A company that runs making workshops in schools, libraries and museums needs a kit for a hand-powered wooden grabber in the form of a robot hand. Children aged 8 to 11 build it in one session with a helper, a screwdriver and a small spanner. They then pick things up with it and take it home. They should see how squeezing the handle makes jointed fingers curl.

The kits get rough treatment. Children tighten every screw as far as it will go, squeeze the empty hand to its end and pull the fingers about. A tight screw must not lock a joint. Letting go of the handle must open the hand. It is used indoors, in the dry. Finished hands travel in the company's existing crates, whose compartments are 400 mm long and 70 mm wide.

The maker is a small educational-products workshop with 3D printers, a lathe, saws, a router, a laser cutter, a small mill and drill presses. It has suppliers for moulded, cast, turned and bent parts, sheet goods and fasteners.

| Need | Target or limit |
|---|---|
| Volume | 500 kits a year |
| Building time | 2 hours |
| Payload | 100 g, such as a paper cup, 50 to 75 mm across, at a 30 N squeeze |
| Opening between the tips | at least 130 mm |
| Reach, user's fingers to middle of the object | at least 150 mm |
| Hardest squeeze, without damage | 100 N |
| Size when built, in any position | at most 400 mm long, 70 mm wide |
| Mass | at most 150 g |
| Safety | EN 71-1 |
| Cost of parts, with first-year tooling | at most €12 a kit |

**Design reasoning**

**What a child's hand must do**

The cup weighs 1 N. With a friction coefficient of 0.35, a 4 N pinch holds 2 × 4 × 0.35 = 2.8 N, which leaves room for shaking. The load that sizes the wood is the 100 N squeeze with the fingers blocked. An empty squeeze needs a stop of its own, so that it does not end in the finger joints.

**Two fingers, one thumb**

One finger against a thumb lets a cup twist. Two fingers, 44.7 mm apart between centres, with a thumb in the middle plane, hold it at three places. Closed, the thumb passes between the fingers. A third finger would add another stack of rocker, palm plate and finger link, about 14 mm thick. The hand is already 62.7 mm wide over its screw heads, so the 70 mm compartment rules that out.

**Bars, not cords**

A cord through each finger is the obvious drive. It only pulls, so each digit needs its own return spring, and children would have to thread and knot it to length. I use flat bars, which push and pull, so one rubber band opens everything. The bars also show how the hand works.

Each finger is a crossed four-bar. A rocker turns 58° on the palm plate and carries the heel of the fingertip, while a finger link holds the tip's second hole. The tip turns 136°, more than twice as far as the rocker. The thumb curls in the same way.

**One pull for three digits**

The lever's pin is 33.5 mm from its pivot. Its 29° of travel draw the drive link back 16.5 mm. The link pulls a cross pin that joins both rockers, 17.3 mm from their pivots.

The same pin turns the thumb the other way. Its distance from the thumb's pivot varies between 13.3 and 18.8 mm, so a plain hole would jam. A slot in the thumb base takes up the difference. A short link from pin to thumb would need another plate and another pivot.

I take the child's fingers as acting 62 mm from the lever's pivot. A 30 N squeeze then gives 1,860 N mm. Over the first 19.6° (0.34 rad) the tips close by 137 mm, or about 400 mm per radian, so the pinch averages 1,860 / 400 = 4.6 N. I count on 4 N after friction. Through the cup widths the very ends of the tips close faster, by 66 mm in 7° (0.122 rad), which leaves 1,860 × 0.122 / 66 = 3.4 N there before friction, still ample for the cup.

**Sheet that needs no tools**

The cost aim settles the process. One simple mould at €3,000 would add €6 to each of 500 kits, half the budget. Laser-cut birch plywood needs no tooling, and it cuts the sharp inner corners that the tab slots need. A router would round them.

All wooden pieces come from one 4 mm sheet. In 6 mm the stack would be at least 74.7 mm wide, too much for the crate. In 3 mm the drive link's stress would rise by a third.

At 100 N the link carries about 100 × 62 / 33.5 = 185 N. Its line of pull runs up to 10.9 mm below the middle of its 12 mm deep front part: 185/48 + 185 × 10.9 × 6 / (4 × 12²) = 25 MPa. Handbooks give thin birch plywood about 45 MPa in tension along the face grain and 29 across, so the link must lie along it. The lug's root adds stress and wood varies, so I want it tested.

The sheet measures 3.8 to 4.1 mm, so the tab slots are cut to each batch, 0.05 mm wider than the sheet. Except for the grip's, they are 0.05 mm shorter than their tabs, which therefore stand fast while the glue sets.

**Joints that a tight screw cannot lock**

A screw straight through two plates pinches them when it is drawn tight. Each of the twelve finger and thumb pivots has a bought aluminium collar, 4 mm outside and 5 mm long, with a 0.7 mm flange. The screw clamps the collar to the inner plate. The outer plate turns on the barrel with 0.3 mm of total side play.

The lever and both ends of the drive link run on plain 6 mm aluminium spacers, each clamped by one bolt. Drawn to 0.5 N m, an M3 bolt pulls with about 0.5 / (0.2 × 0.003) = 830 N. The 13 mm² of a spacer's end would press that into bare plywood at 64 MPa and crush it. Each of the six plates clamped in this way therefore has a 4 mm long aluminium bush in its hole, and the bolt draws metal on metal. Collars, bushes and spacers are bought, which saves turning them here.

Behind the finger link's pivot the rocker passes 0.85 mm from the palm plate, so no nut fits there. That pivot and the two at the fingertip take 3 × 10 tapping screws in drilled 2.2 mm pilots. All other pivots have lock nuts.

The thumb's pivot bears the most, by my estimate about 330 N with the hand blocked fully open. A second plate glued to the bracket doubles the wood there to 8 mm: 330 / (3 × 8) = 14 MPa.

**A spine with a stop in it**

One flat spine takes the tabs of five upright plates. The grip plates drop through it and slide 5 mm forward, until a toe hooks underneath. The drive link pulls them the same way, and the toe keeps the grip from lifting.

A lug on the drive link runs in a slot of the spine and stops the stroke at both ends. An empty squeeze goes from link to spine and spares the small pivots.

**Opening by itself**

A No. 10 rubber band runs from the grip plates' tabs to hooks on the lever. With the hand open it pulls with about 2 N on an arm of 27 mm, roughly 50 N mm. That has to be tested against friction and the fingers' weight, and a stronger band chosen if it fails. The child's hand is the only other drive, so there are no cables or hoses.

**Building and mending**

1. Push each collar into the plate that it runs in, and a bush into each rocker, lever plate and grip plate.
2. Bolt up the thumb with its bracket, then the near finger on its palm plate.
3. Join the lever plates round the drive link, and set them between the grip plates.
4. Push the thumb into the spine from below, then drop in the handle and slide it forward.
5. Pass the cross pin through link and thumb, with its rings. They hold both in place.
6. Add the near finger, the cross screw and the far finger. Hook on the band last.

Finger links and fingertips unscrew from outside for replacement. Glued plates do not come apart.

**Check against the brief**

- Volume: met. No piece needs tooling, and a kit has only six drilled holes.
- Two hours: to be tested. There are 26 wooden and 55 bought pieces, which is a lot. Fitting the collars and bushes beforehand would help.
- Payload at 30 N: 4.6 N of pinch on paper, as an average over the stroke, and 3.4 N at the very ends of the tips at cup width; to be tested with cups at both widths.
- Opening: met, 153 mm between the rounded ends.
- Reach: met, at least 190 mm from the foremost finger to an object centred 50 mm ahead of the spine.
- 100 N squeeze: to be tested. Fingers at the very end of the lever, 74 mm out, load the link with 100 × 74 / 33.5 = 221 N, or 30 MPa, and an adult could break it. If it fails, its front part must be deepened.
- Size: met. The length peaks at 357 mm in mid-stroke, and the width is 62.7 mm.
- Mass: estimated at 123 g; to be weighed.
- Indoor, dry use: met by plywood, wood glue and zinc-plated steel.
- EN 71-1: missed, because lever and grip can trap a child's finger. Before release they must be reshaped. What has to be worked out is an outline for each, so that no gap closes on a finger anywhere in the 29° of travel and the hand still has room to pull. The tapping screws' points, which stand 1 mm proud, are to be tested too. Shorter screws would lose their grip in the wood, so I order the points, which end blunt, free of burrs, and the workshop checks each batch before packing.
- Cost: not costed. The single sheet and the lack of tooling serve it, but the 55 bought pieces need quotes before release.

There are three more weak spots. The six tapping screws bite only 4 mm of plywood, so a child who tightens with full force can strip it, and the helper must watch. Children do tighten like that, so the need to stand rough treatment is missed here. Before release, a firmer thread has to be worked out that fits where no nut does, and a trial must show that it and all the bolts stand full force, also the six on collars, whose washers press bare plywood at about 830 / 30.4 = 27.3 MPa. Birch yields across its grain below 10 MPa, so these six need bushes too. The model does not have these three changes yet: it still has the weak screws, the bare wood under six washers, and the lever and grip that can trap a finger. At the open end the lug reaches just 2 mm into the spine, and fingers pulled back bear on it there, so it must be made deeper. The open handle spans about 66 mm where I take the fingers to pull and more at the lever's tail, so the smallest hands must try it.

design.py (build123d, millimetres) builds the pieces and their assembly, and ends with product, the parts list, where each made piece names the folder of its shop programs. Its other words: bodies: what moves as one, the first standing still; joins: how the copies of a body hold; joints: a tree, each at 0 in the pose drawn; holds_by: the pair that keeps a setting, or hand, or load; lifted: off the floor for this move; stops: copies that meet at the end of a range; loops: pins that close a linkage; springs: their two ends; order: each copy with the way it comes from, and how far; show: about six seconds of the product at work; stands: false if it is held, hung or bolted down; along: threaded on before the wire is fixed; in_place: wound, tied or threaded where it sits; carries: the load of its use; yearly: how many are made in a year; spec: the ratings, loads, sizes and flows of such a product; tools: tool points with their payload.

FILE: design.py
"""A hand-powered grabber kit of laser-cut plywood.

The lever pulls the drive link, and the link pulls a cross pin that joins the two rockers. Each rocker
curls a finger through a crossed four-bar; the same pin turns the thumb, which curls in the same way.
A rubber band opens the hand, and a lug of the drive link stops the stroke both ways in a slot of the spine.
x runs along the spine toward the grip, y across the stack of plates.
"""
import math

from build123d import *

# Sheet and fits
SHEET = 4  # birch plywood, picked at 3.8 to 4.1
SIDE_PLAY = 0.25  # between two layers of the handle
TAB_PLAY = 0.05  # glue line across a slot, which is cut to the measured sheet of each batch
TAB_GRIP = 0.05  # a tab is this much longer than its slot: pushed home, it stands fast while its glue sets
TAB_LEAD = 0.6  # chamfer that starts a tab into its slot
SCREW_D, SCREW_PITCH = 3, 0.5
BOLT_HOLE_D = 3.1  # close on an M3 bolt
PILOT_D = 2.2  # drilled; a 3 mm tapping screw cuts its thread here
SLEEVE_D, SLEEVE_BORE, SLEEVE_EDGE, SLEEVE_LEAD = 6, 3.2, 0.3, 0.15  # plain round spacers for M3
CROSS_PIN_LENGTH = 31
EYE_D = SLEEVE_D + 0.3  # a plate runs on a round spacer

# Every pivot of fingers and thumb is drawn tight on a flanged collar, whose flange stands on the inner plate.
# The outer plate turns on the barrel, between flange and head: no tightening can pinch it, and no thread rubs it.
COLLAR_D, COLLAR_BORE, COLLAR_LENGTH, COLLAR_EDGE = 4, 3.1, 5, 0.1
FLANGE_D, FLANGE_THICK = 8, 0.7  # keeps the plates so far apart that a tilted fingertip still passes under its link
COLLAR_PLAY = (COLLAR_LENGTH - FLANGE_THICK - SHEET) / 2  # at each face of the outer plate
RUN_D = COLLAR_D + 0.2  # a plate turns on a collar

# Layers: the middle of each, from the middle plane; the near side is negative
HANDLE_STEP, HAND_STEP = SHEET + SIDE_PLAY, SHEET + FLANGE_THICK + COLLAR_PLAY
LEVER_LAYER, GRIP_LAYER = HANDLE_STEP, 2 * HANDLE_STEP
THUMB_LAYER = HAND_STEP
ROCKER_LAYER = (CROSS_PIN_LENGTH + SHEET) / 2
PALM_LAYER = ROCKER_LAYER + HAND_STEP
FINGER_LAYER = PALM_LAYER + HAND_STEP
# Rings are pushed on the cross pin from both ends, and keep thumb base and drive link in its middle
RING_LAYERS = [-THUMB_LAYER - HANDLE_STEP - k * SHEET for k in range(2)] + [HANDLE_STEP + k * SHEET for k in range(3)]

# Fixed pivots, from the nose of the spine's top face
ORIGIN = Vector(0, 0)
FINGER_PIVOT = Vector(-18.5, 35.5)
ROCKER_PIVOT = Vector(-11, 24)
THUMB_PIVOT = Vector(-13, -6.5)
THUMB_LINK_PIVOT = Vector(-14.5, -16.5)
LEVER_PIVOT = Vector(161.5, 23)

# The further holes of each moving plate, from the hole that it turns on
LEVER_PIN = Vector(0, -33.5)
LINK_EYE = Vector(170.5, -14.5)
ROCKER_PIN = Vector(-6.5, 16)
ROCKER_HEEL = Vector(41.5, 0)
FINGER_NOSE = Vector(35.5, 0)
FINGERTIP_JOINT = Vector(8.5, 3.5)
THUMB_NOSE = Vector(37.5, 0)
THUMB_LINK_NOSE = Vector(36, 0)
THUMB_TIP_HEEL = Vector(10, -4)

# Lever: its angle as drawn, and its travel from there to each stop. Its 29 degrees draw the link 16.5 mm
# and bring the tips from 157 mm apart to a fist, with the thumb between the fingers.
LEVER_ANGLE = -3
LEVER_OPEN, LEVER_SHUT = -19.6, 9.1
LEVER_TAIL, LEVER_TAIL_R = Vector(47.5, -57), 7
PAYLOAD_KG = 0.1  # a squeeze of 30 N pinches with 4 N, whose friction holds three times this
FULL_SQUEEZE_N = 100  # a child's whole strength; it pulls the link with 185 N

# Gripping pad of the thumb tip
THUMB_PAD, THUMB_PAD_R = Vector(29.5, 3.5), 10

# Spine, tabs and keys
SPINE_LENGTH, SPINE_PALM_LENGTH = 119, 38
SPINE_PALM_WIDTH, SPINE_TAIL_WIDTH, SPINE_HIP_R, SPINE_WAIST_R = 58, 42, 15, 300
NOSE_BAY_WIDTH, NOSE_BAY_DEPTH, NOSE_BAY_R = 18, 4, 2  # the thumb base swings into it
PALM_TAB_X, PALM_TAB_LENGTH = 18.5, 28
BRACKET_TAB_X, BRACKET_TAB_LENGTH = 21, 24
# A grip plate's tab drops through the spine and slides forward, the way the link pulls it, until its toe hooks under
GRIP_TAB_START, GRIP_TAB_END, GRIP_TOE = 95, 107, 5
GRIP_SLOT_LENGTH = GRIP_TAB_END - GRIP_TAB_START + GRIP_TOE + SIDE_PLAY
GRIP_SLOT_X = GRIP_TAB_START + GRIP_SLOT_LENGTH / 2
KEY_TAB = 15
KEY_SHOULDER = 2
LEVER_KEY_AT, LEVER_KEY_ANGLE = Vector(43, -53), -45
GRIP_TIE_AT, GRIP_TIE_ANGLE = Vector(87, -47), -45
RING_D = 13
RING_BORE = SLEEVE_D - 0.1  # a push fit, on the cross pin or round a bush

# Stops: the lug takes an empty squeeze straight into the spine, and so spares the pivots of fingers and thumb
LUG_X, LUG_LENGTH, LUG_DEPTH, LUG_ROOT_R = 94.5, 10, 10.5, 3  # from the link's front eye
STOP_SLOT_X, STOP_SLOT_LENGTH, STOP_SLOT_WIDTH = 81, 26.5, 4.8

# Thumb base: the slot that the cross pin drives, and the curved slot over the head of the thumb link's screw.
# Both are longer than the stroke.
DRIVE_SLOT_FROM, DRIVE_SLOT_TO = Vector(-9.5, -8.5), Vector(-12.5, -15.5)
HEAD_SLOT_WIDTH, HEAD_SLOT_FROM, HEAD_SLOT_TO = 6.5, 11, 73
HEAD_SLOT_R = (THUMB_LINK_PIVOT - THUMB_PIVOT).length
DOUBLER_LENGTH = 18  # under the spine

# Band hooks: the middle of each throat, and its radius
GRIP_THROAT, GRIP_THROAT_R = Vector(100, -7.5), 1.3
LEVER_THROAT, LEVER_THROAT_R = Vector(-14.5, -37), 1.7
BAND_WIDTH, BAND_THICK = 1.6, 1.1
BAND_FLAT_LENGTH = 32  # No. 10; its loop is stretched to 100 open and 136 shut, and pulls 2 to 3 N

# Bought fasteners. The three small pivots of a finger have tapping screws, whose points just pass the inner plate;
# each is drawn to 0.15 N m on its collar. All other pivots are bolted through, with a washer and a lock nut.
# The lever, link and cross bolts clamp metal only: a bush in each plate, and a round spacer between the bushes.
TAPPING_LENGTH, TAPPING_PITCH, TAPPING_HEAD_D, TAPPING_HEAD_H = 10, 1.06, 5.5, 2  # JIS B 1122 type 2, 3 x 10
TAPPING_POINT = 2 * TAPPING_PITCH  # tapers to the pilot's size
BOLT_HEAD_D, BOLT_HEAD_H = 5.6, 2.4  # ISO 7045 M3
PIVOT_BOLT_LENGTH, LONG_PIVOT_LENGTH = 16, 20  # the long one is the thumb's pivot, which bears the most
LINK_BOLT_LENGTH, LEVER_BOLT_LENGTH, CROSS_SCREW_LENGTH = 18, 28, 45
RECESS_SPAN, RECESS_WIDTH, RECESS_DEPTH, RECESS_FLANK = 3.2, 0.7, 1.5, 60
BOLT_POINT = 0.35  # chamfer of the tip
WASHER_D, WASHER_BORE, WASHER_THICK = 7, 3.2, 0.5  # ISO 7089 M3
NUT_FLATS, NUT_HEX_H, NUT_H, NUT_COLLAR_D, NUT_EDGE = 5.5, 2.4, 4, 5.2, 0.5  # ISO 10511 M3
STANDING, HANGING = (Align.CENTER, Align.CENTER, Align.MIN), (Align.CENTER, Align.CENTER, Align.MAX)

# Rims run anticlockwise. A row is a round corner (centre, radius) and the radius of the tangent edge
# that leaves it. A negative radius is hollow; 0 is a sharp corner or a straight edge.
FINGERTIP_RIM = [
    (ORIGIN, 5, 90),  # heel, back
    ((45.5, -2), 2.5, -70),  # tip, gripping edge
    (FINGERTIP_JOINT, 5, 0),
]
FINGER_LINK_RIM = [
    (ORIGIN, 7, 70),  # knuckle, back
    ((19.5, -4), 4, 0),
    ((27.5, -4.5), -3.5, 0),  # notch: takes the head of the heel screw when the hand is open
    (FINGER_NOSE, 5, -110),  # nose, gripping edge
]
ROCKER_RIM = [
    (ORIGIN, 5.5, 0),
    ((13.5, 0), -3, 0),  # notch behind the finger link's pivot screw
    ((20.5, -3), 2, 0),
    (ROCKER_HEEL, 5, -80),  # gripping edge
    (ROCKER_PIN, RING_D / 2, 0),
]
PALM_RIM = [
    ((-1, 0), 0, 0),  # foot
    ((SPINE_PALM_LENGTH, 0), 0, 0),
    ((SPINE_PALM_LENGTH - 3, 6), 3, 0),  # back of the hand
    (FINGER_PIVOT, 7, 0),
    ((-13, 18), 5, 0),
    ((-2, 10), -3, 0),  # bay for the head of the cross pin's screw
]
BRACKET_RIM = [
    (THUMB_LINK_PIVOT, 5.5, 0),
    ((SPINE_PALM_LENGTH - 2, -4.5), 2, 0),
    ((SPINE_PALM_LENGTH, -SHEET), 0, 0),  # foot, under the spine
    ((0, -SHEET), 0, 0),
    (THUMB_PIVOT, 5.5, 0),
]
DOUBLER_RIM = [
    (THUMB_PIVOT, 4.5, 0),  # clears the thumb link's eye
    ((DOUBLER_LENGTH - 2, -6.5), 2, 0),
    ((DOUBLER_LENGTH, -SHEET), 0, 0),  # lies against the spine
    ((0, -SHEET), 0, 0),
]
THUMB_BASE_RIM = [
    (THUMB_NOSE, 6, -120),  # nose, back
    ((1.5, 10.5), 6.5, 0),  # ball of the thumb; no waist follows, so the wall that the cross pin pulls on is over 5 wide
    ((-13.5, -15), 9, -65),  # round the drive slot, then the gripping edge
]
THUMB_LINK_RIM = [
    (ORIGIN, 5, 0),
    (THUMB_LINK_NOSE, 4.5, 0),
    ((27, 6), -3.5, 0),  # notch: the nut of the thumb's joint stops here if the open tip is bent back
    ((17, 6), 3, 50),
]
THUMB_TIP_RIM = [
    (ORIGIN, 6, 0),
    (THUMB_TIP_HEEL, 4.5, -45),
    (THUMB_PAD, THUMB_PAD_R, 20),
    ((39, 0), 1.5, 110),  # tip, back
]
DRIVE_LINK_RIM = [
    (ORIGIN, 6.5, 0),  # front eye
    ((28, -32.5), -30, 0),
    ((138, -11.5), -9, 0),  # bends down behind the spine
    ((153, -4.5), 6, -12),  # arches over the band
    (LINK_EYE, 6, 0),  # rear eye
    ((173, -12), 6, 0),  # more wood where the sleeve pulls
    ((148, -5.5), 20, 0),  # deeper from the bend to the lug, inside the grip
    ((102, 4.5), 10, 0),
    ((87, 19.5), -10, 0),
    ((10, -5.5), 15, 0),
]
LEVER_RIM = [
    (ORIGIN, 6.5, 0),
    ((-13.5, -33.5), 7.5, 0),  # nose
    ((-12, -40), 1, 0),  # band hook
    (LEVER_THROAT, -LEVER_THROAT_R, 0),
    (LEVER_PIN, 5.5, -65),  # finger edge
    (LEVER_TAIL, LEVER_TAIL_R, 110),
    ((30.5, -13.5), -20, 0),
]
GRIP_RIM = [
    ((-91, -22), 1, 0),  # front corner, then the foot, which stands on the spine
    ((-46, -273), -250, 0),  # finger edge
    ((93, -54), 9, 100),  # butt
    ((38, -54), 50, 250),  # back, where the palm lies
    ((-1, -16.5), 25, 0),  # crown
    ((-87.5, -1.5), 2, 0),
]
GRIP_TAB_RIM = [
    ((GRIP_TAB_END, 0), 0, 0),
    ((GRIP_TAB_START, 0), 0, 0),
    ((GRIP_TAB_START, -SHEET), 0, 0),
    ((GRIP_TAB_START - GRIP_TOE + 1, -SHEET - 1), 1, 0),  # toe, under the spine
    ((GRIP_TAB_START, -6.5), 2, 0),
    (GRIP_THROAT, -GRIP_THROAT_R, 0),
    ((98, -10.5), 1, 8),  # band hook
    ((GRIP_TAB_END - 4, -7.5), 4, 0),
]
SPINE_RIM = [
    ((1, 1 - SPINE_PALM_WIDTH / 2), 1, 0),  # nose
    ((SPINE_PALM_LENGTH, SPINE_HIP_R - SPINE_PALM_WIDTH / 2), SPINE_HIP_R, -SPINE_WAIST_R),
    ((SPINE_LENGTH - 2, 2 - SPINE_TAIL_WIDTH / 2), 2, 0),  # tail
    ((SPINE_LENGTH - 2, SPINE_TAIL_WIDTH / 2 - 2), 2, -SPINE_WAIST_R),
    ((SPINE_PALM_LENGTH, SPINE_PALM_WIDTH / 2 - SPINE_HIP_R), SPINE_HIP_R, 0),
    ((1, SPINE_PALM_WIDTH / 2 - 1), 1, 0),
    ((1, NOSE_BAY_WIDTH / 2 + 1), 1, 0),
    ((NOSE_BAY_DEPTH - NOSE_BAY_R, NOSE_BAY_WIDTH / 2 - NOSE_BAY_R), -NOSE_BAY_R, 0),  # bay
    ((NOSE_BAY_DEPTH - NOSE_BAY_R, NOSE_BAY_R - NOSE_BAY_WIDTH / 2), -NOSE_BAY_R, 0),
    ((1, -NOSE_BAY_WIDTH / 2 - 1), 1, 0),
]


def turned(point, angle):
    return point.rotate(Axis.Z, angle)


def heading(vector):
    return math.degrees(math.atan2(vector.Y, vector.X))


def meet(a, radius_a, b, radius_b, side):
    """Where two circles cross: left of the line from a to b (side 1), or right of it (-1)."""
    span = (b - a).length
    angle = math.degrees(math.acos((radius_a**2 + span**2 - radius_b**2) / (2 * radius_a * span)))
    return a + turned(Vector(radius_a, 0), heading(b - a) + side * angle)


def tangent_points(corner, following):
    """The two ends of the edge that leaves one round corner and runs into the next."""
    a, radius_a, sweep = Vector(corner[0]), corner[1], corner[2]
    b, radius_b = Vector(following[0]), following[1]
    if sweep:
        centre = meet(a, abs(sweep - radius_a), b, abs(sweep - radius_b), math.copysign(1, sweep))
        return a + (a - centre) * radius_a / (sweep - radius_a), b + (b - centre) * radius_b / (sweep - radius_b)
    outward = turned((b - a).normalized(), -math.degrees(math.acos((radius_a - radius_b) / (b - a).length)))
    return a + outward * radius_a, b + outward * radius_b


def outline(rim):
    """A sketch of tangent lines and arcs."""
    with BuildSketch() as sketch:
        with BuildLine():
            edges = []
            for corner, following in zip(rim, rim[1:] + rim[:1]):
                start, end = tangent_points(corner, following)
                edges.append(RadiusArc(start, end, -corner[2]) if corner[2] else Line(start, end))
            for corner, before, after in zip(rim, edges[-1:] + edges, edges):
                if corner[1]:
                    TangentArc(before @ 1, after @ 0, tangent=before % 1)
        make_face()
    return sketch.sketch


def linkage(lever_angle):
    """Closes the loops from the lever to the tips: each moving plate's first hole and its angle."""
    def plate(first, second, hole):
        return first, heading(second - first) - heading(hole)

    link_pin = LEVER_PIVOT + turned(LEVER_PIN, lever_angle)
    cross_pin = meet(ROCKER_PIVOT, ROCKER_PIN.length, link_pin, LINK_EYE.length, -1)
    rocker = plate(ROCKER_PIVOT, cross_pin, ROCKER_PIN)
    heel = ROCKER_PIVOT + turned(ROCKER_HEEL, rocker[1])
    tip_joint = meet(FINGER_PIVOT, FINGER_NOSE.length, heel, FINGERTIP_JOINT.length, 1)
    way = (DRIVE_SLOT_TO - DRIVE_SLOT_FROM).normalized()
    foot = DRIVE_SLOT_FROM - way * DRIVE_SLOT_FROM.dot(way)
    in_slot = foot + way * math.sqrt((cross_pin - THUMB_PIVOT).length ** 2 - foot.length**2)
    thumb = plate(THUMB_PIVOT, cross_pin, in_slot)
    thumb_joint = THUMB_PIVOT + turned(THUMB_NOSE, thumb[1])
    thumb_heel = meet(THUMB_LINK_PIVOT, THUMB_LINK_NOSE.length, thumb_joint, THUMB_TIP_HEEL.length, -1)
    return {
        "lever": (LEVER_PIVOT, lever_angle),
        "drive link": plate(cross_pin, link_pin, LINK_EYE),
        "rocker": rocker,
        "finger link": plate(FINGER_PIVOT, tip_joint, FINGER_NOSE),
        "fingertip": plate(heel, tip_joint, FINGERTIP_JOINT),
        "thumb base": thumb,
        "thumb link": plate(THUMB_LINK_PIVOT, thumb_heel, THUMB_LINK_NOSE),
        "thumb tip": plate(thumb_joint, thumb_heel, THUMB_TIP_HEEL),
    }


def tab_slot(length):
    """The push-fit slot for a tab of that length, along x."""
    with BuildSketch() as slot:
        Rectangle(length - TAB_GRIP, SHEET + TAB_PLAY)
    return slot.sketch


def between(layer):
    """The clear width between the two plates of a layer."""
    return 2 * layer - SHEET


# Frame

def make_spine():
    with BuildPart() as spine:
        extrude(outline(SPINE_RIM), SHEET)
        with BuildSketch():
            with Locations((PALM_TAB_X, 0)), GridLocations(0, 2 * PALM_LAYER, 1, 2):
                add(tab_slot(PALM_TAB_LENGTH))
            with Locations((BRACKET_TAB_X, 0)):
                add(tab_slot(BRACKET_TAB_LENGTH))
            with Locations((GRIP_SLOT_X, 0)), GridLocations(0, 2 * GRIP_LAYER, 1, 2):
                Rectangle(GRIP_SLOT_LENGTH, SHEET + TAB_PLAY)
            with Locations((STOP_SLOT_X, 0)):
                Rectangle(STOP_SLOT_LENGTH, STOP_SLOT_WIDTH)
        extrude(amount=SHEET, mode=Mode.SUBTRACT)
    return spine.part


def make_palm_plate():
    with BuildPart() as palm:
        with BuildSketch() as profile:
            add(outline(PALM_RIM))
            with Locations((PALM_TAB_X, -SHEET / 2)):
                Rectangle(PALM_TAB_LENGTH, SHEET)
            chamfer(profile.vertices().group_by(Axis.Y)[0], TAB_LEAD)
        extrude(amount=SHEET)
        with Locations(FINGER_PIVOT):
            Hole(PILOT_D / 2)
        with Locations(ROCKER_PIVOT):
            Hole(RUN_D / 2)
    return palm.part


def make_thumb_bracket():
    with BuildPart() as bracket:
        with BuildSketch() as profile:
            add(outline(BRACKET_RIM))
            with Locations((BRACKET_TAB_X, -SHEET / 2)):
                Rectangle(BRACKET_TAB_LENGTH, SHEET)
            chamfer(profile.vertices().group_by(Axis.Y)[-1], TAB_LEAD)
        extrude(amount=SHEET)
        with Locations(THUMB_PIVOT):
            Hole(BOLT_HOLE_D / 2)
        with Locations(THUMB_LINK_PIVOT):
            Hole(RUN_D / 2)
    return bracket.part


def make_bracket_doubler():
    # Glued on the bracket's far face, it doubles the wood round the thumb's pivot screw
    with BuildPart() as doubler:
        extrude(outline(DOUBLER_RIM), SHEET)
        with Locations(THUMB_PIVOT):
            Hole(BOLT_HOLE_D / 2)
    return doubler.part


def make_grip_plate():
    with BuildPart() as grip:
        with BuildSketch():
            add(outline(GRIP_RIM))
            with Locations(-LEVER_PIVOT):
                add(outline(GRIP_TAB_RIM))
            with Locations(GRIP_TIE_AT):
                add(tab_slot(KEY_TAB), rotation=GRIP_TIE_ANGLE, mode=Mode.SUBTRACT)
        extrude(amount=SHEET)
        Hole(RING_BORE / 2)
    return grip.part


def cross_key(layer):
    """Its shoulders space the two plates of a layer, and its tabs end flush with their outer faces."""
    with BuildPart() as key:
        with BuildSketch() as profile:
            Rectangle(KEY_TAB, between(layer) + 2 * SHEET)
            chamfer(profile.vertices(), TAB_LEAD)
            Rectangle(KEY_TAB + 2 * KEY_SHOULDER, between(layer))
        extrude(amount=SHEET)
    return key.part


def make_grip_tie():
    return cross_key(GRIP_LAYER)


# Lever and drive

def make_lever_key():
    return cross_key(LEVER_LAYER)


def make_lever_plate():
    with BuildPart() as lever:
        with BuildSketch():
            add(outline(LEVER_RIM))
            with Locations(LEVER_KEY_AT):
                add(tab_slot(KEY_TAB), rotation=LEVER_KEY_ANGLE, mode=Mode.SUBTRACT)
        extrude(amount=SHEET)
        Hole(EYE_D / 2)
        with Locations(LEVER_PIN):
            Hole(RING_BORE / 2)
    return lever.part


def make_drive_link():
    with BuildPart() as link:
        with BuildSketch() as profile:
            add(outline(DRIVE_LINK_RIM))
            with Locations((LUG_X, -LUG_DEPTH / 2)):
                Rectangle(LUG_LENGTH, LUG_DEPTH)
            lug_end = Vector(LUG_X, -LUG_DEPTH)
            fillet(profile.vertices().sort_by_distance(lug_end)[2:4], LUG_ROOT_R)
            chamfer(profile.vertices().sort_by_distance(lug_end)[:2], TAB_LEAD)
        extrude(amount=SHEET)
        with Locations(ORIGIN, LINK_EYE):
            Hole(EYE_D / 2)
    return link.part


def make_spacer_ring():
    with BuildPart() as ring:
        with BuildSketch():
            Circle(RING_D / 2)
        extrude(amount=SHEET)
        Hole(RING_BORE / 2)
    return ring.part


# Fingers: both are built from the same plates, stacked outward from the middle

def make_rocker():
    with BuildPart() as rocker:
        extrude(outline(ROCKER_RIM), SHEET)
        Hole(BOLT_HOLE_D / 2)
        with Locations(ROCKER_PIN):
            Hole(RING_BORE / 2)
        with Locations(ROCKER_HEEL):
            Hole(PILOT_D / 2)
    return rocker.part


def make_finger_link():
    with BuildPart() as link:
        extrude(outline(FINGER_LINK_RIM), SHEET)
        with Locations(ORIGIN, FINGER_NOSE):
            Hole(RUN_D / 2)
    return link.part


def make_fingertip():
    with BuildPart() as tip:
        extrude(outline(FINGERTIP_RIM), SHEET)
        Hole(RUN_D / 2)
        with Locations(FINGERTIP_JOINT):
            Hole(PILOT_D / 2)
    return tip.part


# Thumb

def make_thumb_base():
    with BuildPart() as base:
        with BuildSketch():
            add(outline(THUMB_BASE_RIM))
            with BuildLine(mode=Mode.PRIVATE):
                drive = Line(DRIVE_SLOT_FROM, DRIVE_SLOT_TO)
                head = CenterArc(ORIGIN, HEAD_SLOT_R, HEAD_SLOT_FROM, HEAD_SLOT_TO - HEAD_SLOT_FROM)
            SlotArc(drive, EYE_D, mode=Mode.SUBTRACT)
            SlotArc(head, HEAD_SLOT_WIDTH, mode=Mode.SUBTRACT)
        extrude(amount=SHEET)
        with Locations(ORIGIN, THUMB_NOSE):
            Hole(RUN_D / 2)
    return base.part


def make_thumb_link():
    with BuildPart() as link:
        extrude(outline(THUMB_LINK_RIM), SHEET)
        with Locations(ORIGIN, THUMB_LINK_NOSE):
            Hole(BOLT_HOLE_D / 2)
    return link.part


def make_thumb_tip():
    with BuildPart() as tip:
        extrude(outline(THUMB_TIP_RIM), SHEET)
        Hole(BOLT_HOLE_D / 2)
        with Locations(THUMB_TIP_HEEL):
            Hole(RUN_D / 2)
    return tip.part


# Bought parts

def pan_head_screw(length, head_d=BOLT_HEAD_D, head_h=BOLT_HEAD_H, point=BOLT_POINT, tip_d=SCREW_D - 2 * BOLT_POINT):
    with BuildPart() as screw:
        Cylinder(head_d / 2, head_h, align=STANDING)
        fillet(screw.edges().sort_by(Axis.Z)[-1], head_h / 2)
        Cylinder(SCREW_D / 2, length - point, align=HANGING)
        with Locations((0, 0, -length)):
            Cone(tip_d / 2, SCREW_D / 2, point, align=STANDING)
        for plane in (Plane.XZ, Plane.YZ):
            with BuildSketch(plane):
                with Locations((0, head_h)):
                    Trapezoid(RECESS_SPAN, RECESS_DEPTH, RECESS_FLANK, rotation=180, align=(Align.CENTER, Align.MIN))
            extrude(amount=RECESS_WIDTH / 2, both=True, mode=Mode.SUBTRACT)
    return screw.part


def make_pivot_screw():
    return pan_head_screw(TAPPING_LENGTH, TAPPING_HEAD_D, TAPPING_HEAD_H, TAPPING_POINT, PILOT_D)


def make_pivot_bolt():
    return pan_head_screw(PIVOT_BOLT_LENGTH)


def make_long_pivot_screw():
    return pan_head_screw(LONG_PIVOT_LENGTH)


def make_link_bolt():
    return pan_head_screw(LINK_BOLT_LENGTH)


def make_lever_bolt():
    return pan_head_screw(LEVER_BOLT_LENGTH)


def make_cross_screw():
    return pan_head_screw(CROSS_SCREW_LENGTH)


def make_collar():
    with BuildPart() as collar:
        Cylinder(FLANGE_D / 2, FLANGE_THICK, align=STANDING)
        Cylinder(COLLAR_D / 2, COLLAR_LENGTH, align=STANDING)
        chamfer(collar.edges().filter_by(GeomType.CIRCLE).sort_by(Axis.Z)[-1], COLLAR_EDGE)
        Hole(COLLAR_BORE / 2)
    return collar.part


def round_spacer(layer):
    """A bolt clamps the bushes of a layer's two plates against it, and what lies between them turns on it."""
    with BuildPart() as spacer:
        Cylinder(SLEEVE_D / 2, between(layer), align=STANDING)
        chamfer(spacer.edges().filter_by(GeomType.CIRCLE), SLEEVE_EDGE)
        Hole(SLEEVE_BORE / 2)
        chamfer(spacer.edges().filter_by(GeomType.CIRCLE).sort_by(SortBy.RADIUS)[:2], SLEEVE_LEAD)
    return spacer.part


def make_link_sleeve():
    return round_spacer(LEVER_LAYER)  # carries the drive link's rear eye


def make_lever_sleeve():
    return round_spacer(GRIP_LAYER)  # carries both lever plates


def make_cross_pin():
    return round_spacer(ROCKER_LAYER)  # carries the drive link's front eye and the rings, and drives the thumb


def make_bush():
    return round_spacer(SHEET)  # as long as a plate is thick: it takes the bolt's clamp through the wood


def make_washer():
    with BuildPart() as washer:
        Cylinder(WASHER_D / 2, WASHER_THICK, align=STANDING)
        Hole(WASHER_BORE / 2)
    return washer.part


def make_lock_nut():
    with BuildPart() as nut:
        Cylinder(NUT_COLLAR_D / 2, NUT_H, align=STANDING)
        fillet(nut.edges().sort_by(Axis.Z)[-1], NUT_EDGE)
        with BuildSketch():
            RegularPolygon(NUT_FLATS / 2, 6, major_radius=False)
        extrude(amount=NUT_HEX_H)
        Hole(SCREW_D / 2)
    return nut.part


def make_rubber_band():
    """As it is stretched from the grip plates' hooks (x = 0) to the lever's."""
    front, rear, length = GRIP_LAYER + SHEET / 2, LEVER_LAYER + SHEET / 2, (BAND_REAR - BAND_FRONT).length
    near = [(0, -front), (GRIP_TAB_END - BAND_FRONT.X, -front), (length, -rear)]
    loop = near + [(x, -y) for x, y in reversed(near)]
    with BuildPart() as band:
        with BuildSketch():
            add(outline([(point, BAND_THICK, 0) for point in loop]))
            Polygon(*loop, align=None, mode=Mode.SUBTRACT)
        extrude(amount=BAND_WIDTH / 2, both=True)
    return band.part



POSE = linkage(LEVER_ANGLE)


def spot(plate, point=ORIGIN):
    """Where a point of a moving plate lies."""
    return POSE[plate][0] + turned(point, POSE[plate][1])


CROSS_PIN, LINK_PIN = spot("drive link"), spot("drive link", LINK_EYE)
HEEL, TIP_JOINT = spot("fingertip"), spot("fingertip", FINGERTIP_JOINT)
THUMB_JOINT, THUMB_HEEL = spot("thumb tip"), spot("thumb tip", THUMB_TIP_HEEL)
SLOT_WAY = turned((DRIVE_SLOT_TO - DRIVE_SLOT_FROM).normalized(), POSE["thumb base"][1])
BAND_WAY = (spot("lever", LEVER_THROAT) - GRIP_THROAT).normalized()
BAND_FRONT = GRIP_THROAT + BAND_WAY * math.sqrt(GRIP_THROAT_R**2 - (BAND_WIDTH / 2) ** 2)
BAND_REAR = spot("lever", LEVER_THROAT) - BAND_WAY * math.sqrt(LEVER_THROAT_R**2 - (BAND_WIDTH / 2) ** 2)
HELD_AT = LEVER_TAIL_R - spot("lever", LEVER_TAIL).Y  # the spine's top face over the lowest point
NEAR, FAR = -1, 1
SIDES = (NEAR, FAR)


def at(point, y=0):
    return [point.X, y, point.Y + HELD_AT]


def in_layer(layer, point=ORIGIN, angle=0):
    """Stands a flat plate up in its layer."""
    return Pos(*at(point, layer + SHEET / 2)) * Rot(90, 0, 0) * Rot(0, 0, angle)


def crosswise(point, angle):
    """Lays a key across the layers."""
    return Pos(*at(point)) * Rot(0, -angle, 0) * Pos(0, 0, -SHEET / 2)


def on_face(layer, side, point, gap=0):
    """Puts a screw, collar, sleeve, washer or nut on the near or far face of a layer."""
    return Pos(*at(point, layer + side * (SHEET / 2 + gap))) * Rot(-side * 90, 0, 0)


# Pivots on collars: the layer of the inner plate, the side of it that the collar stands on, and the place
FINGER_SCREWS = [(side * layer, side, point) for side in SIDES for layer, point in [(PALM_LAYER, FINGER_PIVOT), (PALM_LAYER, TIP_JOINT), (ROCKER_LAYER, HEEL)]]
PIVOT_BOLTS = [*[(side * ROCKER_LAYER, side, ROCKER_PIVOT) for side in SIDES],
               (THUMB_LAYER, NEAR, THUMB_LINK_PIVOT), (THUMB_LAYER, NEAR, THUMB_HEEL), (0, NEAR, THUMB_JOINT)]
THUMB_BOLT = (0, NEAR, THUMB_PIVOT)
# The faces that take a washer and a lock nut
NUT_SEATS = [(LEVER_LAYER, FAR, LINK_PIN), (GRIP_LAYER, FAR, LEVER_PIVOT), (ROCKER_LAYER, FAR, CROSS_PIN),
             *[(layer, -side, point) for layer, side, point in PIVOT_BOLTS], (SHEET, FAR, THUMB_PIVOT)]
# The plates that have a bush: their layer, and the place
BUSHES = [(side * layer, point) for layer, point in [(GRIP_LAYER, LEVER_PIVOT), (LEVER_LAYER, LINK_PIN), (ROCKER_LAYER, CROSS_PIN)] for side in SIDES]

if __name__ == "__main__":
    palm_plate, grip_plate, lever_plate, spacer_ring = make_palm_plate(), make_grip_plate(), make_lever_plate(), make_spacer_ring()
    rocker, finger_link, fingertip = make_rocker(), make_finger_link(), make_fingertip()
    pivot_screw, pivot_bolt, collar, washer, lock_nut = make_pivot_screw(), make_pivot_bolt(), make_collar(), make_washer(), make_lock_nut()
    bush = make_bush()
    assembly = Compound(children=[
        Pos(0, 0, HELD_AT - SHEET) * make_spine(),  # Spine-1
        *[in_layer(side * PALM_LAYER) * palm_plate for side in SIDES],  # Palm plate
        in_layer(0) * make_thumb_bracket(),  # Thumb bracket-1
        in_layer(SHEET) * make_bracket_doubler(),  # Bracket doubler-1
        *[in_layer(side * GRIP_LAYER, LEVER_PIVOT) * grip_plate for side in SIDES],  # Grip plate
        crosswise(LEVER_PIVOT + GRIP_TIE_AT, GRIP_TIE_ANGLE) * make_grip_tie(),  # Grip tie-1
        *[in_layer(side * LEVER_LAYER, *POSE["lever"]) * lever_plate for side in SIDES],  # Lever plate
        crosswise(spot("lever", LEVER_KEY_AT), LEVER_ANGLE + LEVER_KEY_ANGLE) * make_lever_key(),  # Lever key-1
        in_layer(0, *POSE["drive link"]) * make_drive_link(),  # Drive link-1
        *[in_layer(layer, CROSS_PIN) * spacer_ring for layer in RING_LAYERS],  # Spacer ring
        *[in_layer(side * ROCKER_LAYER, *POSE["rocker"]) * rocker for side in SIDES],  # Rocker
        *[in_layer(side * FINGER_LAYER, *POSE["finger link"]) * finger_link for side in SIDES],  # Finger link
        *[in_layer(side * PALM_LAYER, *POSE["fingertip"]) * fingertip for side in SIDES],  # Fingertip
        in_layer(-THUMB_LAYER, *POSE["thumb base"]) * make_thumb_base(),  # Thumb base-1
        in_layer(THUMB_LAYER, *POSE["thumb link"]) * make_thumb_link(),  # Thumb link-1
        in_layer(0, *POSE["thumb tip"]) * make_thumb_tip(),  # Thumb tip-1
        *[on_face(*pivot) * collar for pivot in [*FINGER_SCREWS, *PIVOT_BOLTS, THUMB_BOLT]],  # Collar
        *[on_face(*pivot, COLLAR_LENGTH) * pivot_screw for pivot in FINGER_SCREWS],  # Pivot screw
        *[on_face(*pivot, COLLAR_LENGTH) * pivot_bolt for pivot in PIVOT_BOLTS],  # Pivot bolt
        on_face(*THUMB_BOLT, COLLAR_LENGTH) * make_long_pivot_screw(),  # Long pivot screw-1
        on_face(-ROCKER_LAYER, FAR, CROSS_PIN) * make_cross_pin(),  # Cross pin-1
        on_face(-ROCKER_LAYER, NEAR, CROSS_PIN) * make_cross_screw(),  # Cross screw-1
        on_face(-LEVER_LAYER, NEAR, LINK_PIN) * make_link_bolt(),  # Link bolt-1
        on_face(-LEVER_LAYER, FAR, LINK_PIN) * make_link_sleeve(),  # Link sleeve-1
        on_face(-GRIP_LAYER, NEAR, LEVER_PIVOT) * make_lever_bolt(),  # Lever bolt-1
        on_face(-GRIP_LAYER, FAR, LEVER_PIVOT) * make_lever_sleeve(),  # Lever sleeve-1
        *[on_face(layer, FAR, point, -SHEET) * bush for layer, point in BUSHES],  # Bush
        *[on_face(*seat) * washer for seat in NUT_SEATS],  # Washer
        *[on_face(*seat, WASHER_THICK) * lock_nut for seat in NUT_SEATS],  # Lock nut
        Pos(*at(BAND_FRONT)) * Rot(0, -heading(BAND_WAY), 0) * make_rubber_band(),  # Rubber band-1
    ])

AXIS = [0, -1, 0]  # every joint; anticlockwise from the near side shuts the lever
FROM_NEAR, FROM_FAR, FROM_ABOVE, FROM_BELOW = [0, -1, 0], [0, 1, 0], [0, 0, 1], [0, 0, -1]
PLATES = ["Spine", "Palm plate", "Thumb bracket", "Bracket doubler", "Grip plate", "Grip tie", "Lever plate", "Lever key", "Drive link",
          "Spacer ring", "Rocker", "Finger link", "Fingertip", "Thumb base", "Thumb link", "Thumb tip"]
RINGS = [f"Spacer ring-{k + 1}" for k in range(len(RING_LAYERS))]
BUSHED = [f"{plate}-{k}" for plate in ("Grip plate", "Lever plate", "Rocker") for k in (1, 2)]  # in the order of BUSHES


def bolt(length):
    return {"bought": f"ISO7045 M3x{length}", "finish": "zinc steel"}


def aluminium_spacer(layer):
    return {"bought": f"aluminium round spacer M3 x {between(layer):g}, plain, outside {SLEEVE_D}", "material": "aluminium", "finish": "plain aluminium"}


def swing(plate, on=None):
    """How far a plate turns on the frame, or on another plate, between the lever's stops; in whole degrees."""
    def turn(pose):
        angle = pose[plate][1] - POSE[plate][1] - (pose[on][1] - POSE[on][1] if on else 0)
        return (angle + 180) % 360 - 180

    low, high = sorted(turn(linkage(LEVER_ANGLE + end)) for end in (LEVER_OPEN, LEVER_SHUT))
    return [math.floor(low), math.ceil(high)]


def hinge(name, on, moves, ends, point, layer=0):
    return {"name": name, "type": "hinge", "on": on, "moves": moves, "range": ends, "at": at(point, layer), "axis": AXIS}


def steps(way, *copies, travel=50):
    return [{"put": [copy], "from": way, "travel": travel} for copy in copies]


def nut(number):
    return [f"Washer-{number}", f"Lock nut-{number}"]


def collared(plate, way, *numbers):
    """A plate is given its collars, from behind, before it goes on."""
    return {"group": f"{plate} with collars", "steps": [{"put": [plate]}, *steps(way, *[f"Collar-{k}" for k in numbers])]}


def bushed(plate, number):
    """A plate is given its bush before it goes on."""
    return {"group": f"{plate} with bush", "steps": [{"put": [plate]}, *steps(FROM_FAR, f"Bush-{number}")]}


product = {
    "name": "Wooden grabber hand",
    "yearly": 500,
    "pieces": {
        **{name: {"folder": name.lower().replace(" ", "_"), "material": "plywood", "finish": "plywood"} for name in PLATES},
        "Pivot screw": {"bought": f"pan-head tapping screw {SCREW_D} x {TAPPING_LENGTH}, JIS B 1122 type 2", "material": "steel", "finish": "zinc steel",
                        "threads": [{"male": True, "d": SCREW_D, "pitch": -TAPPING_PITCH, "from": [0, 0, 0], "to": [0, 0, -TAPPING_LENGTH]}]},
        "Pivot bolt": bolt(PIVOT_BOLT_LENGTH),
        "Long pivot screw": bolt(LONG_PIVOT_LENGTH),
        "Link bolt": bolt(LINK_BOLT_LENGTH),
        "Lever bolt": bolt(LEVER_BOLT_LENGTH),
        # A trade length, beyond those that ISO 7045 lists for M3
        "Cross screw": {"bought": f"long pan-head machine screw M3 x {CROSS_SCREW_LENGTH}, cross recess", "material": "steel", "finish": "zinc steel",
                        "threads": [{"male": True, "d": SCREW_D, "pitch": SCREW_PITCH, "from": [0, 0, 0], "to": [0, 0, -CROSS_SCREW_LENGTH]}]},
        "Collar": {"bought": f"aluminium flanged spacer M3 x {COLLAR_LENGTH}, outside {COLLAR_D}, flange {FLANGE_D} x {FLANGE_THICK}",
                   "material": "aluminium", "finish": "plain aluminium"},
        "Cross pin": aluminium_spacer(ROCKER_LAYER),
        "Bush": aluminium_spacer(SHEET),
        "Lever sleeve": aluminium_spacer(GRIP_LAYER),
        "Link sleeve": aluminium_spacer(LEVER_LAYER),
        "Washer": {"bought": "ISO7089 M3", "finish": "zinc steel"},
        "Lock nut": {"bought": "ISO10511 M3", "finish": "zinc steel"},
        "Rubber band": {"bought": f"rubber band No. 10, {BAND_FLAT_LENGTH} x {BAND_WIDTH} x {BAND_THICK}", "material": "rubber NR", "finish": "#d08a3c rubber"},
    },
    "bodies": {
        "frame": ["Spine-1"],
        "lever": ["Lever plate-1", "Lever plate-2", "Lever key-1", "Link bolt-1", "Link sleeve-1", "Bush-3", "Bush-4", *nut(1)],
        "drive link": ["Drive link-1"],
        "rockers": ["Rocker-1", "Rocker-2", "Cross pin-1", "Cross screw-1", "Bush-5", "Bush-6", *nut(3), *RINGS,
                    "Pivot screw-3", "Collar-3", "Pivot bolt-1", "Collar-7", *nut(4), "Pivot screw-6", "Collar-6", "Pivot bolt-2", "Collar-8", *nut(5)],
        "near finger link": ["Finger link-1"],
        "near fingertip": ["Fingertip-1", "Pivot screw-2", "Collar-2"],
        "far finger link": ["Finger link-2"],
        "far fingertip": ["Fingertip-2", "Pivot screw-5", "Collar-5"],
        "thumb base": ["Thumb base-1"],
        "thumb link": ["Thumb link-1", "Pivot bolt-3", "Collar-9", *nut(6), "Pivot bolt-4", "Collar-10", *nut(7)],
        "thumb tip": ["Thumb tip-1", "Pivot bolt-5", "Collar-11", *nut(8)],
    },
    "joins": [  # The tabs are push fits, and the grip plates hook under the spine; wood glue keeps them home
        *[[plate, "Spine-1", "glue"] for plate in ("Palm plate-1", "Palm plate-2", "Thumb bracket-1", "Grip plate-1", "Grip plate-2")],
        ["Bracket doubler-1", "Thumb bracket-1", "glue"],
        *[["Grip tie-1", f"Grip plate-{k}", "glue"] for k in (1, 2)],
        *[["Lever key-1", f"Lever plate-{k}", "glue"] for k in (1, 2)],
        *[[ring, "Cross pin-1", "press"] for ring in RINGS],
        *[[f"Bush-{k + 1}", plate, "press"] for k, plate in enumerate(BUSHED)],
    ],
    "joints": [
        # Let go, the band draws the lever to its open stop. The grabber is worked in the air.
        {**hinge("lever", "frame", "lever", [LEVER_OPEN, LEVER_SHUT], LEVER_PIVOT), "holds_by": "posed", "lifted": True},
        hinge("link pin", "lever", "drive link", swing("drive link", "lever"), LINK_PIN),
        hinge("knuckle", "frame", "rockers", swing("rocker"), ROCKER_PIVOT),
        hinge("near finger", "frame", "near finger link", swing("finger link"), FINGER_PIVOT, -FINGER_LAYER),
        hinge("near tip", "rockers", "near fingertip", swing("fingertip", "rocker"), HEEL, -PALM_LAYER),
        hinge("far finger", "frame", "far finger link", swing("finger link"), FINGER_PIVOT, FINGER_LAYER),
        hinge("far tip", "rockers", "far fingertip", swing("fingertip", "rocker"), HEEL, PALM_LAYER),
        hinge("thumb", "frame", "thumb base", swing("thumb base"), THUMB_PIVOT, -THUMB_LAYER),
        hinge("thumb link", "frame", "thumb link", swing("thumb link"), THUMB_LINK_PIVOT),
        hinge("thumb tip", "thumb base", "thumb tip", swing("thumb tip", "thumb base"), THUMB_JOINT, -THUMB_LAYER),
    ],
    "loops": [
        {"between": ["drive link", "rockers"], "at": at(CROSS_PIN), "axis": AXIS},
        {"between": ["near finger link", "near fingertip"], "at": at(TIP_JOINT, -FINGER_LAYER), "axis": AXIS},
        {"between": ["far finger link", "far fingertip"], "at": at(TIP_JOINT, FINGER_LAYER), "axis": AXIS},
        {"between": ["thumb base", "rockers"], "type": "slot", "at": at(CROSS_PIN, -THUMB_LAYER), "axis": AXIS, "along": [SLOT_WAY.X, 0, SLOT_WAY.Y]},
        {"between": ["thumb tip", "thumb link"], "at": at(THUMB_HEEL), "axis": AXIS},
    ],
    "stops": [{"joint": "lever", "at": end, "between": ["Drive link-1", "Spine-1"]} for end in (LEVER_OPEN, LEVER_SHUT)],
    # The user's hand is the only supply: there are no drives, boards or cables.
    "springs": [{"copy": "Rubber band-1", "from": ["frame", at(BAND_FRONT)], "to": ["lever", at(BAND_REAR)]}],
    "order": [
        collared("Thumb bracket-1", FROM_FAR, 9),
        collared("Thumb tip-1", FROM_FAR, 10),
        collared("Thumb base-1", FROM_FAR, 11, 12),
        collared("Finger link-1", FROM_FAR, 1, 2),
        collared("Fingertip-1", FROM_FAR, 3),
        collared("Palm plate-1", FROM_FAR, 7),
        collared("Finger link-2", FROM_NEAR, 4, 5),
        collared("Fingertip-2", FROM_NEAR, 6),
        collared("Palm plate-2", FROM_NEAR, 8),
        *[bushed(plate, k + 1) for k, plate in enumerate(BUSHED)],
        {"group": "thumb", "steps": [
            {"put": ["@Thumb base-1 with collars"]},
            *steps(FROM_NEAR, "Pivot bolt-5", "Long pivot screw-1"),
            *steps(FROM_FAR, "@Thumb tip-1 with collars", *nut(8), "@Thumb bracket-1 with collars", "Bracket doubler-1", *nut(9)),
            *steps(FROM_NEAR, "Pivot bolt-3", "Pivot bolt-4"),
            *steps(FROM_FAR, "Thumb link-1", *nut(6), *nut(7))]},
        {"group": "near finger", "steps": [
            {"put": ["@Palm plate-1 with collars"]},
            *steps(FROM_NEAR, "Pivot bolt-1"),
            *steps(FROM_FAR, "@Rocker-1 with bush", *nut(4)),
            *steps(FROM_NEAR, "@Fingertip-1 with collars", "Pivot screw-3", "@Finger link-1 with collars", "Pivot screw-1", "Pivot screw-2")]},
        {"group": "lever", "steps": [
            {"put": ["@Lever plate-1 with bush"]},
            *steps(FROM_NEAR, "Link bolt-1"),
            *steps(FROM_FAR, "Lever key-1", "Link sleeve-1", "Drive link-1", "@Lever plate-2 with bush", *nut(1))]},
        {"group": "handle", "steps": [
            {"put": ["@Grip plate-1 with bush"]},
            *steps(FROM_NEAR, "Lever bolt-1"),
            *steps(FROM_FAR, "Lever sleeve-1", "Grip tie-1", "@lever", "@Grip plate-2 with bush", *nut(2))]},
        {"put": ["Spine-1"]},
        *steps(FROM_BELOW, "@thumb"),
        {"put": ["@handle"], "path": [[GRIP_TOE + SIDE_PLAY / 2, 0, 0], [0, 0, 100]]},
        # The rings make the cross pin captive in thumb and link; the far finger is built up on the cross screw
        {"group": "cross pin", "steps": [{"put": ["Cross pin-1"]}, *steps(FROM_FAR, *RINGS[2:])]},
        *steps(FROM_FAR, "@cross pin"),
        *steps(FROM_NEAR, *RINGS[:2]),
        *steps(FROM_ABOVE, "@near finger"),
        *steps(FROM_NEAR, "Cross screw-1"),
        *steps(FROM_FAR, "@Rocker-2 with bush", *nut(3)),
        *steps(FROM_ABOVE, "@Palm plate-2 with collars"),
        *steps(FROM_FAR, "Pivot bolt-2"),
        *[{"put": [copy], "path": [[0, -8, 0], [0, 0, 50]]} for copy in nut(5)],
        *steps(FROM_FAR, "@Fingertip-2 with collars", "Pivot screw-6", "@Finger link-2 with collars", "Pivot screw-4", "Pivot screw-5"),
        {"put": ["Rubber band-1"], "in_place": "wound"},  # stretched over the four hooks
    ],
    "show": [
        {"move": {"lever": LEVER_OPEN}, "seconds": 1.5},
        {"move": {"lever": LEVER_SHUT}, "seconds": 2},
        {"move": {"lever": LEVER_OPEN}, "seconds": 1.5},
        {"move": {"lever": 0}, "seconds": 1},
    ],
    "tools": [{"on": "Thumb tip-1", "at": at(spot("thumb tip", THUMB_PAD - Vector(0, THUMB_PAD_R))), "payload_kg": PAYLOAD_KG}],
    "stands": False,
    "carries": [{"on": ["Thumb tip-1"], "newtons": 10 * PAYLOAD_KG}],
    "spec": {
        "grams": 123,
        "size": [350, None, None],
        "work": [{"drive": "lever", "by": "hand", "out": "knuckle", "travel": 55, "newtons": 400}],  # N mm on the rockers
        "loads": [{"joint": "lever", "newtons": FULL_SQUEEZE_N}],
    },
}
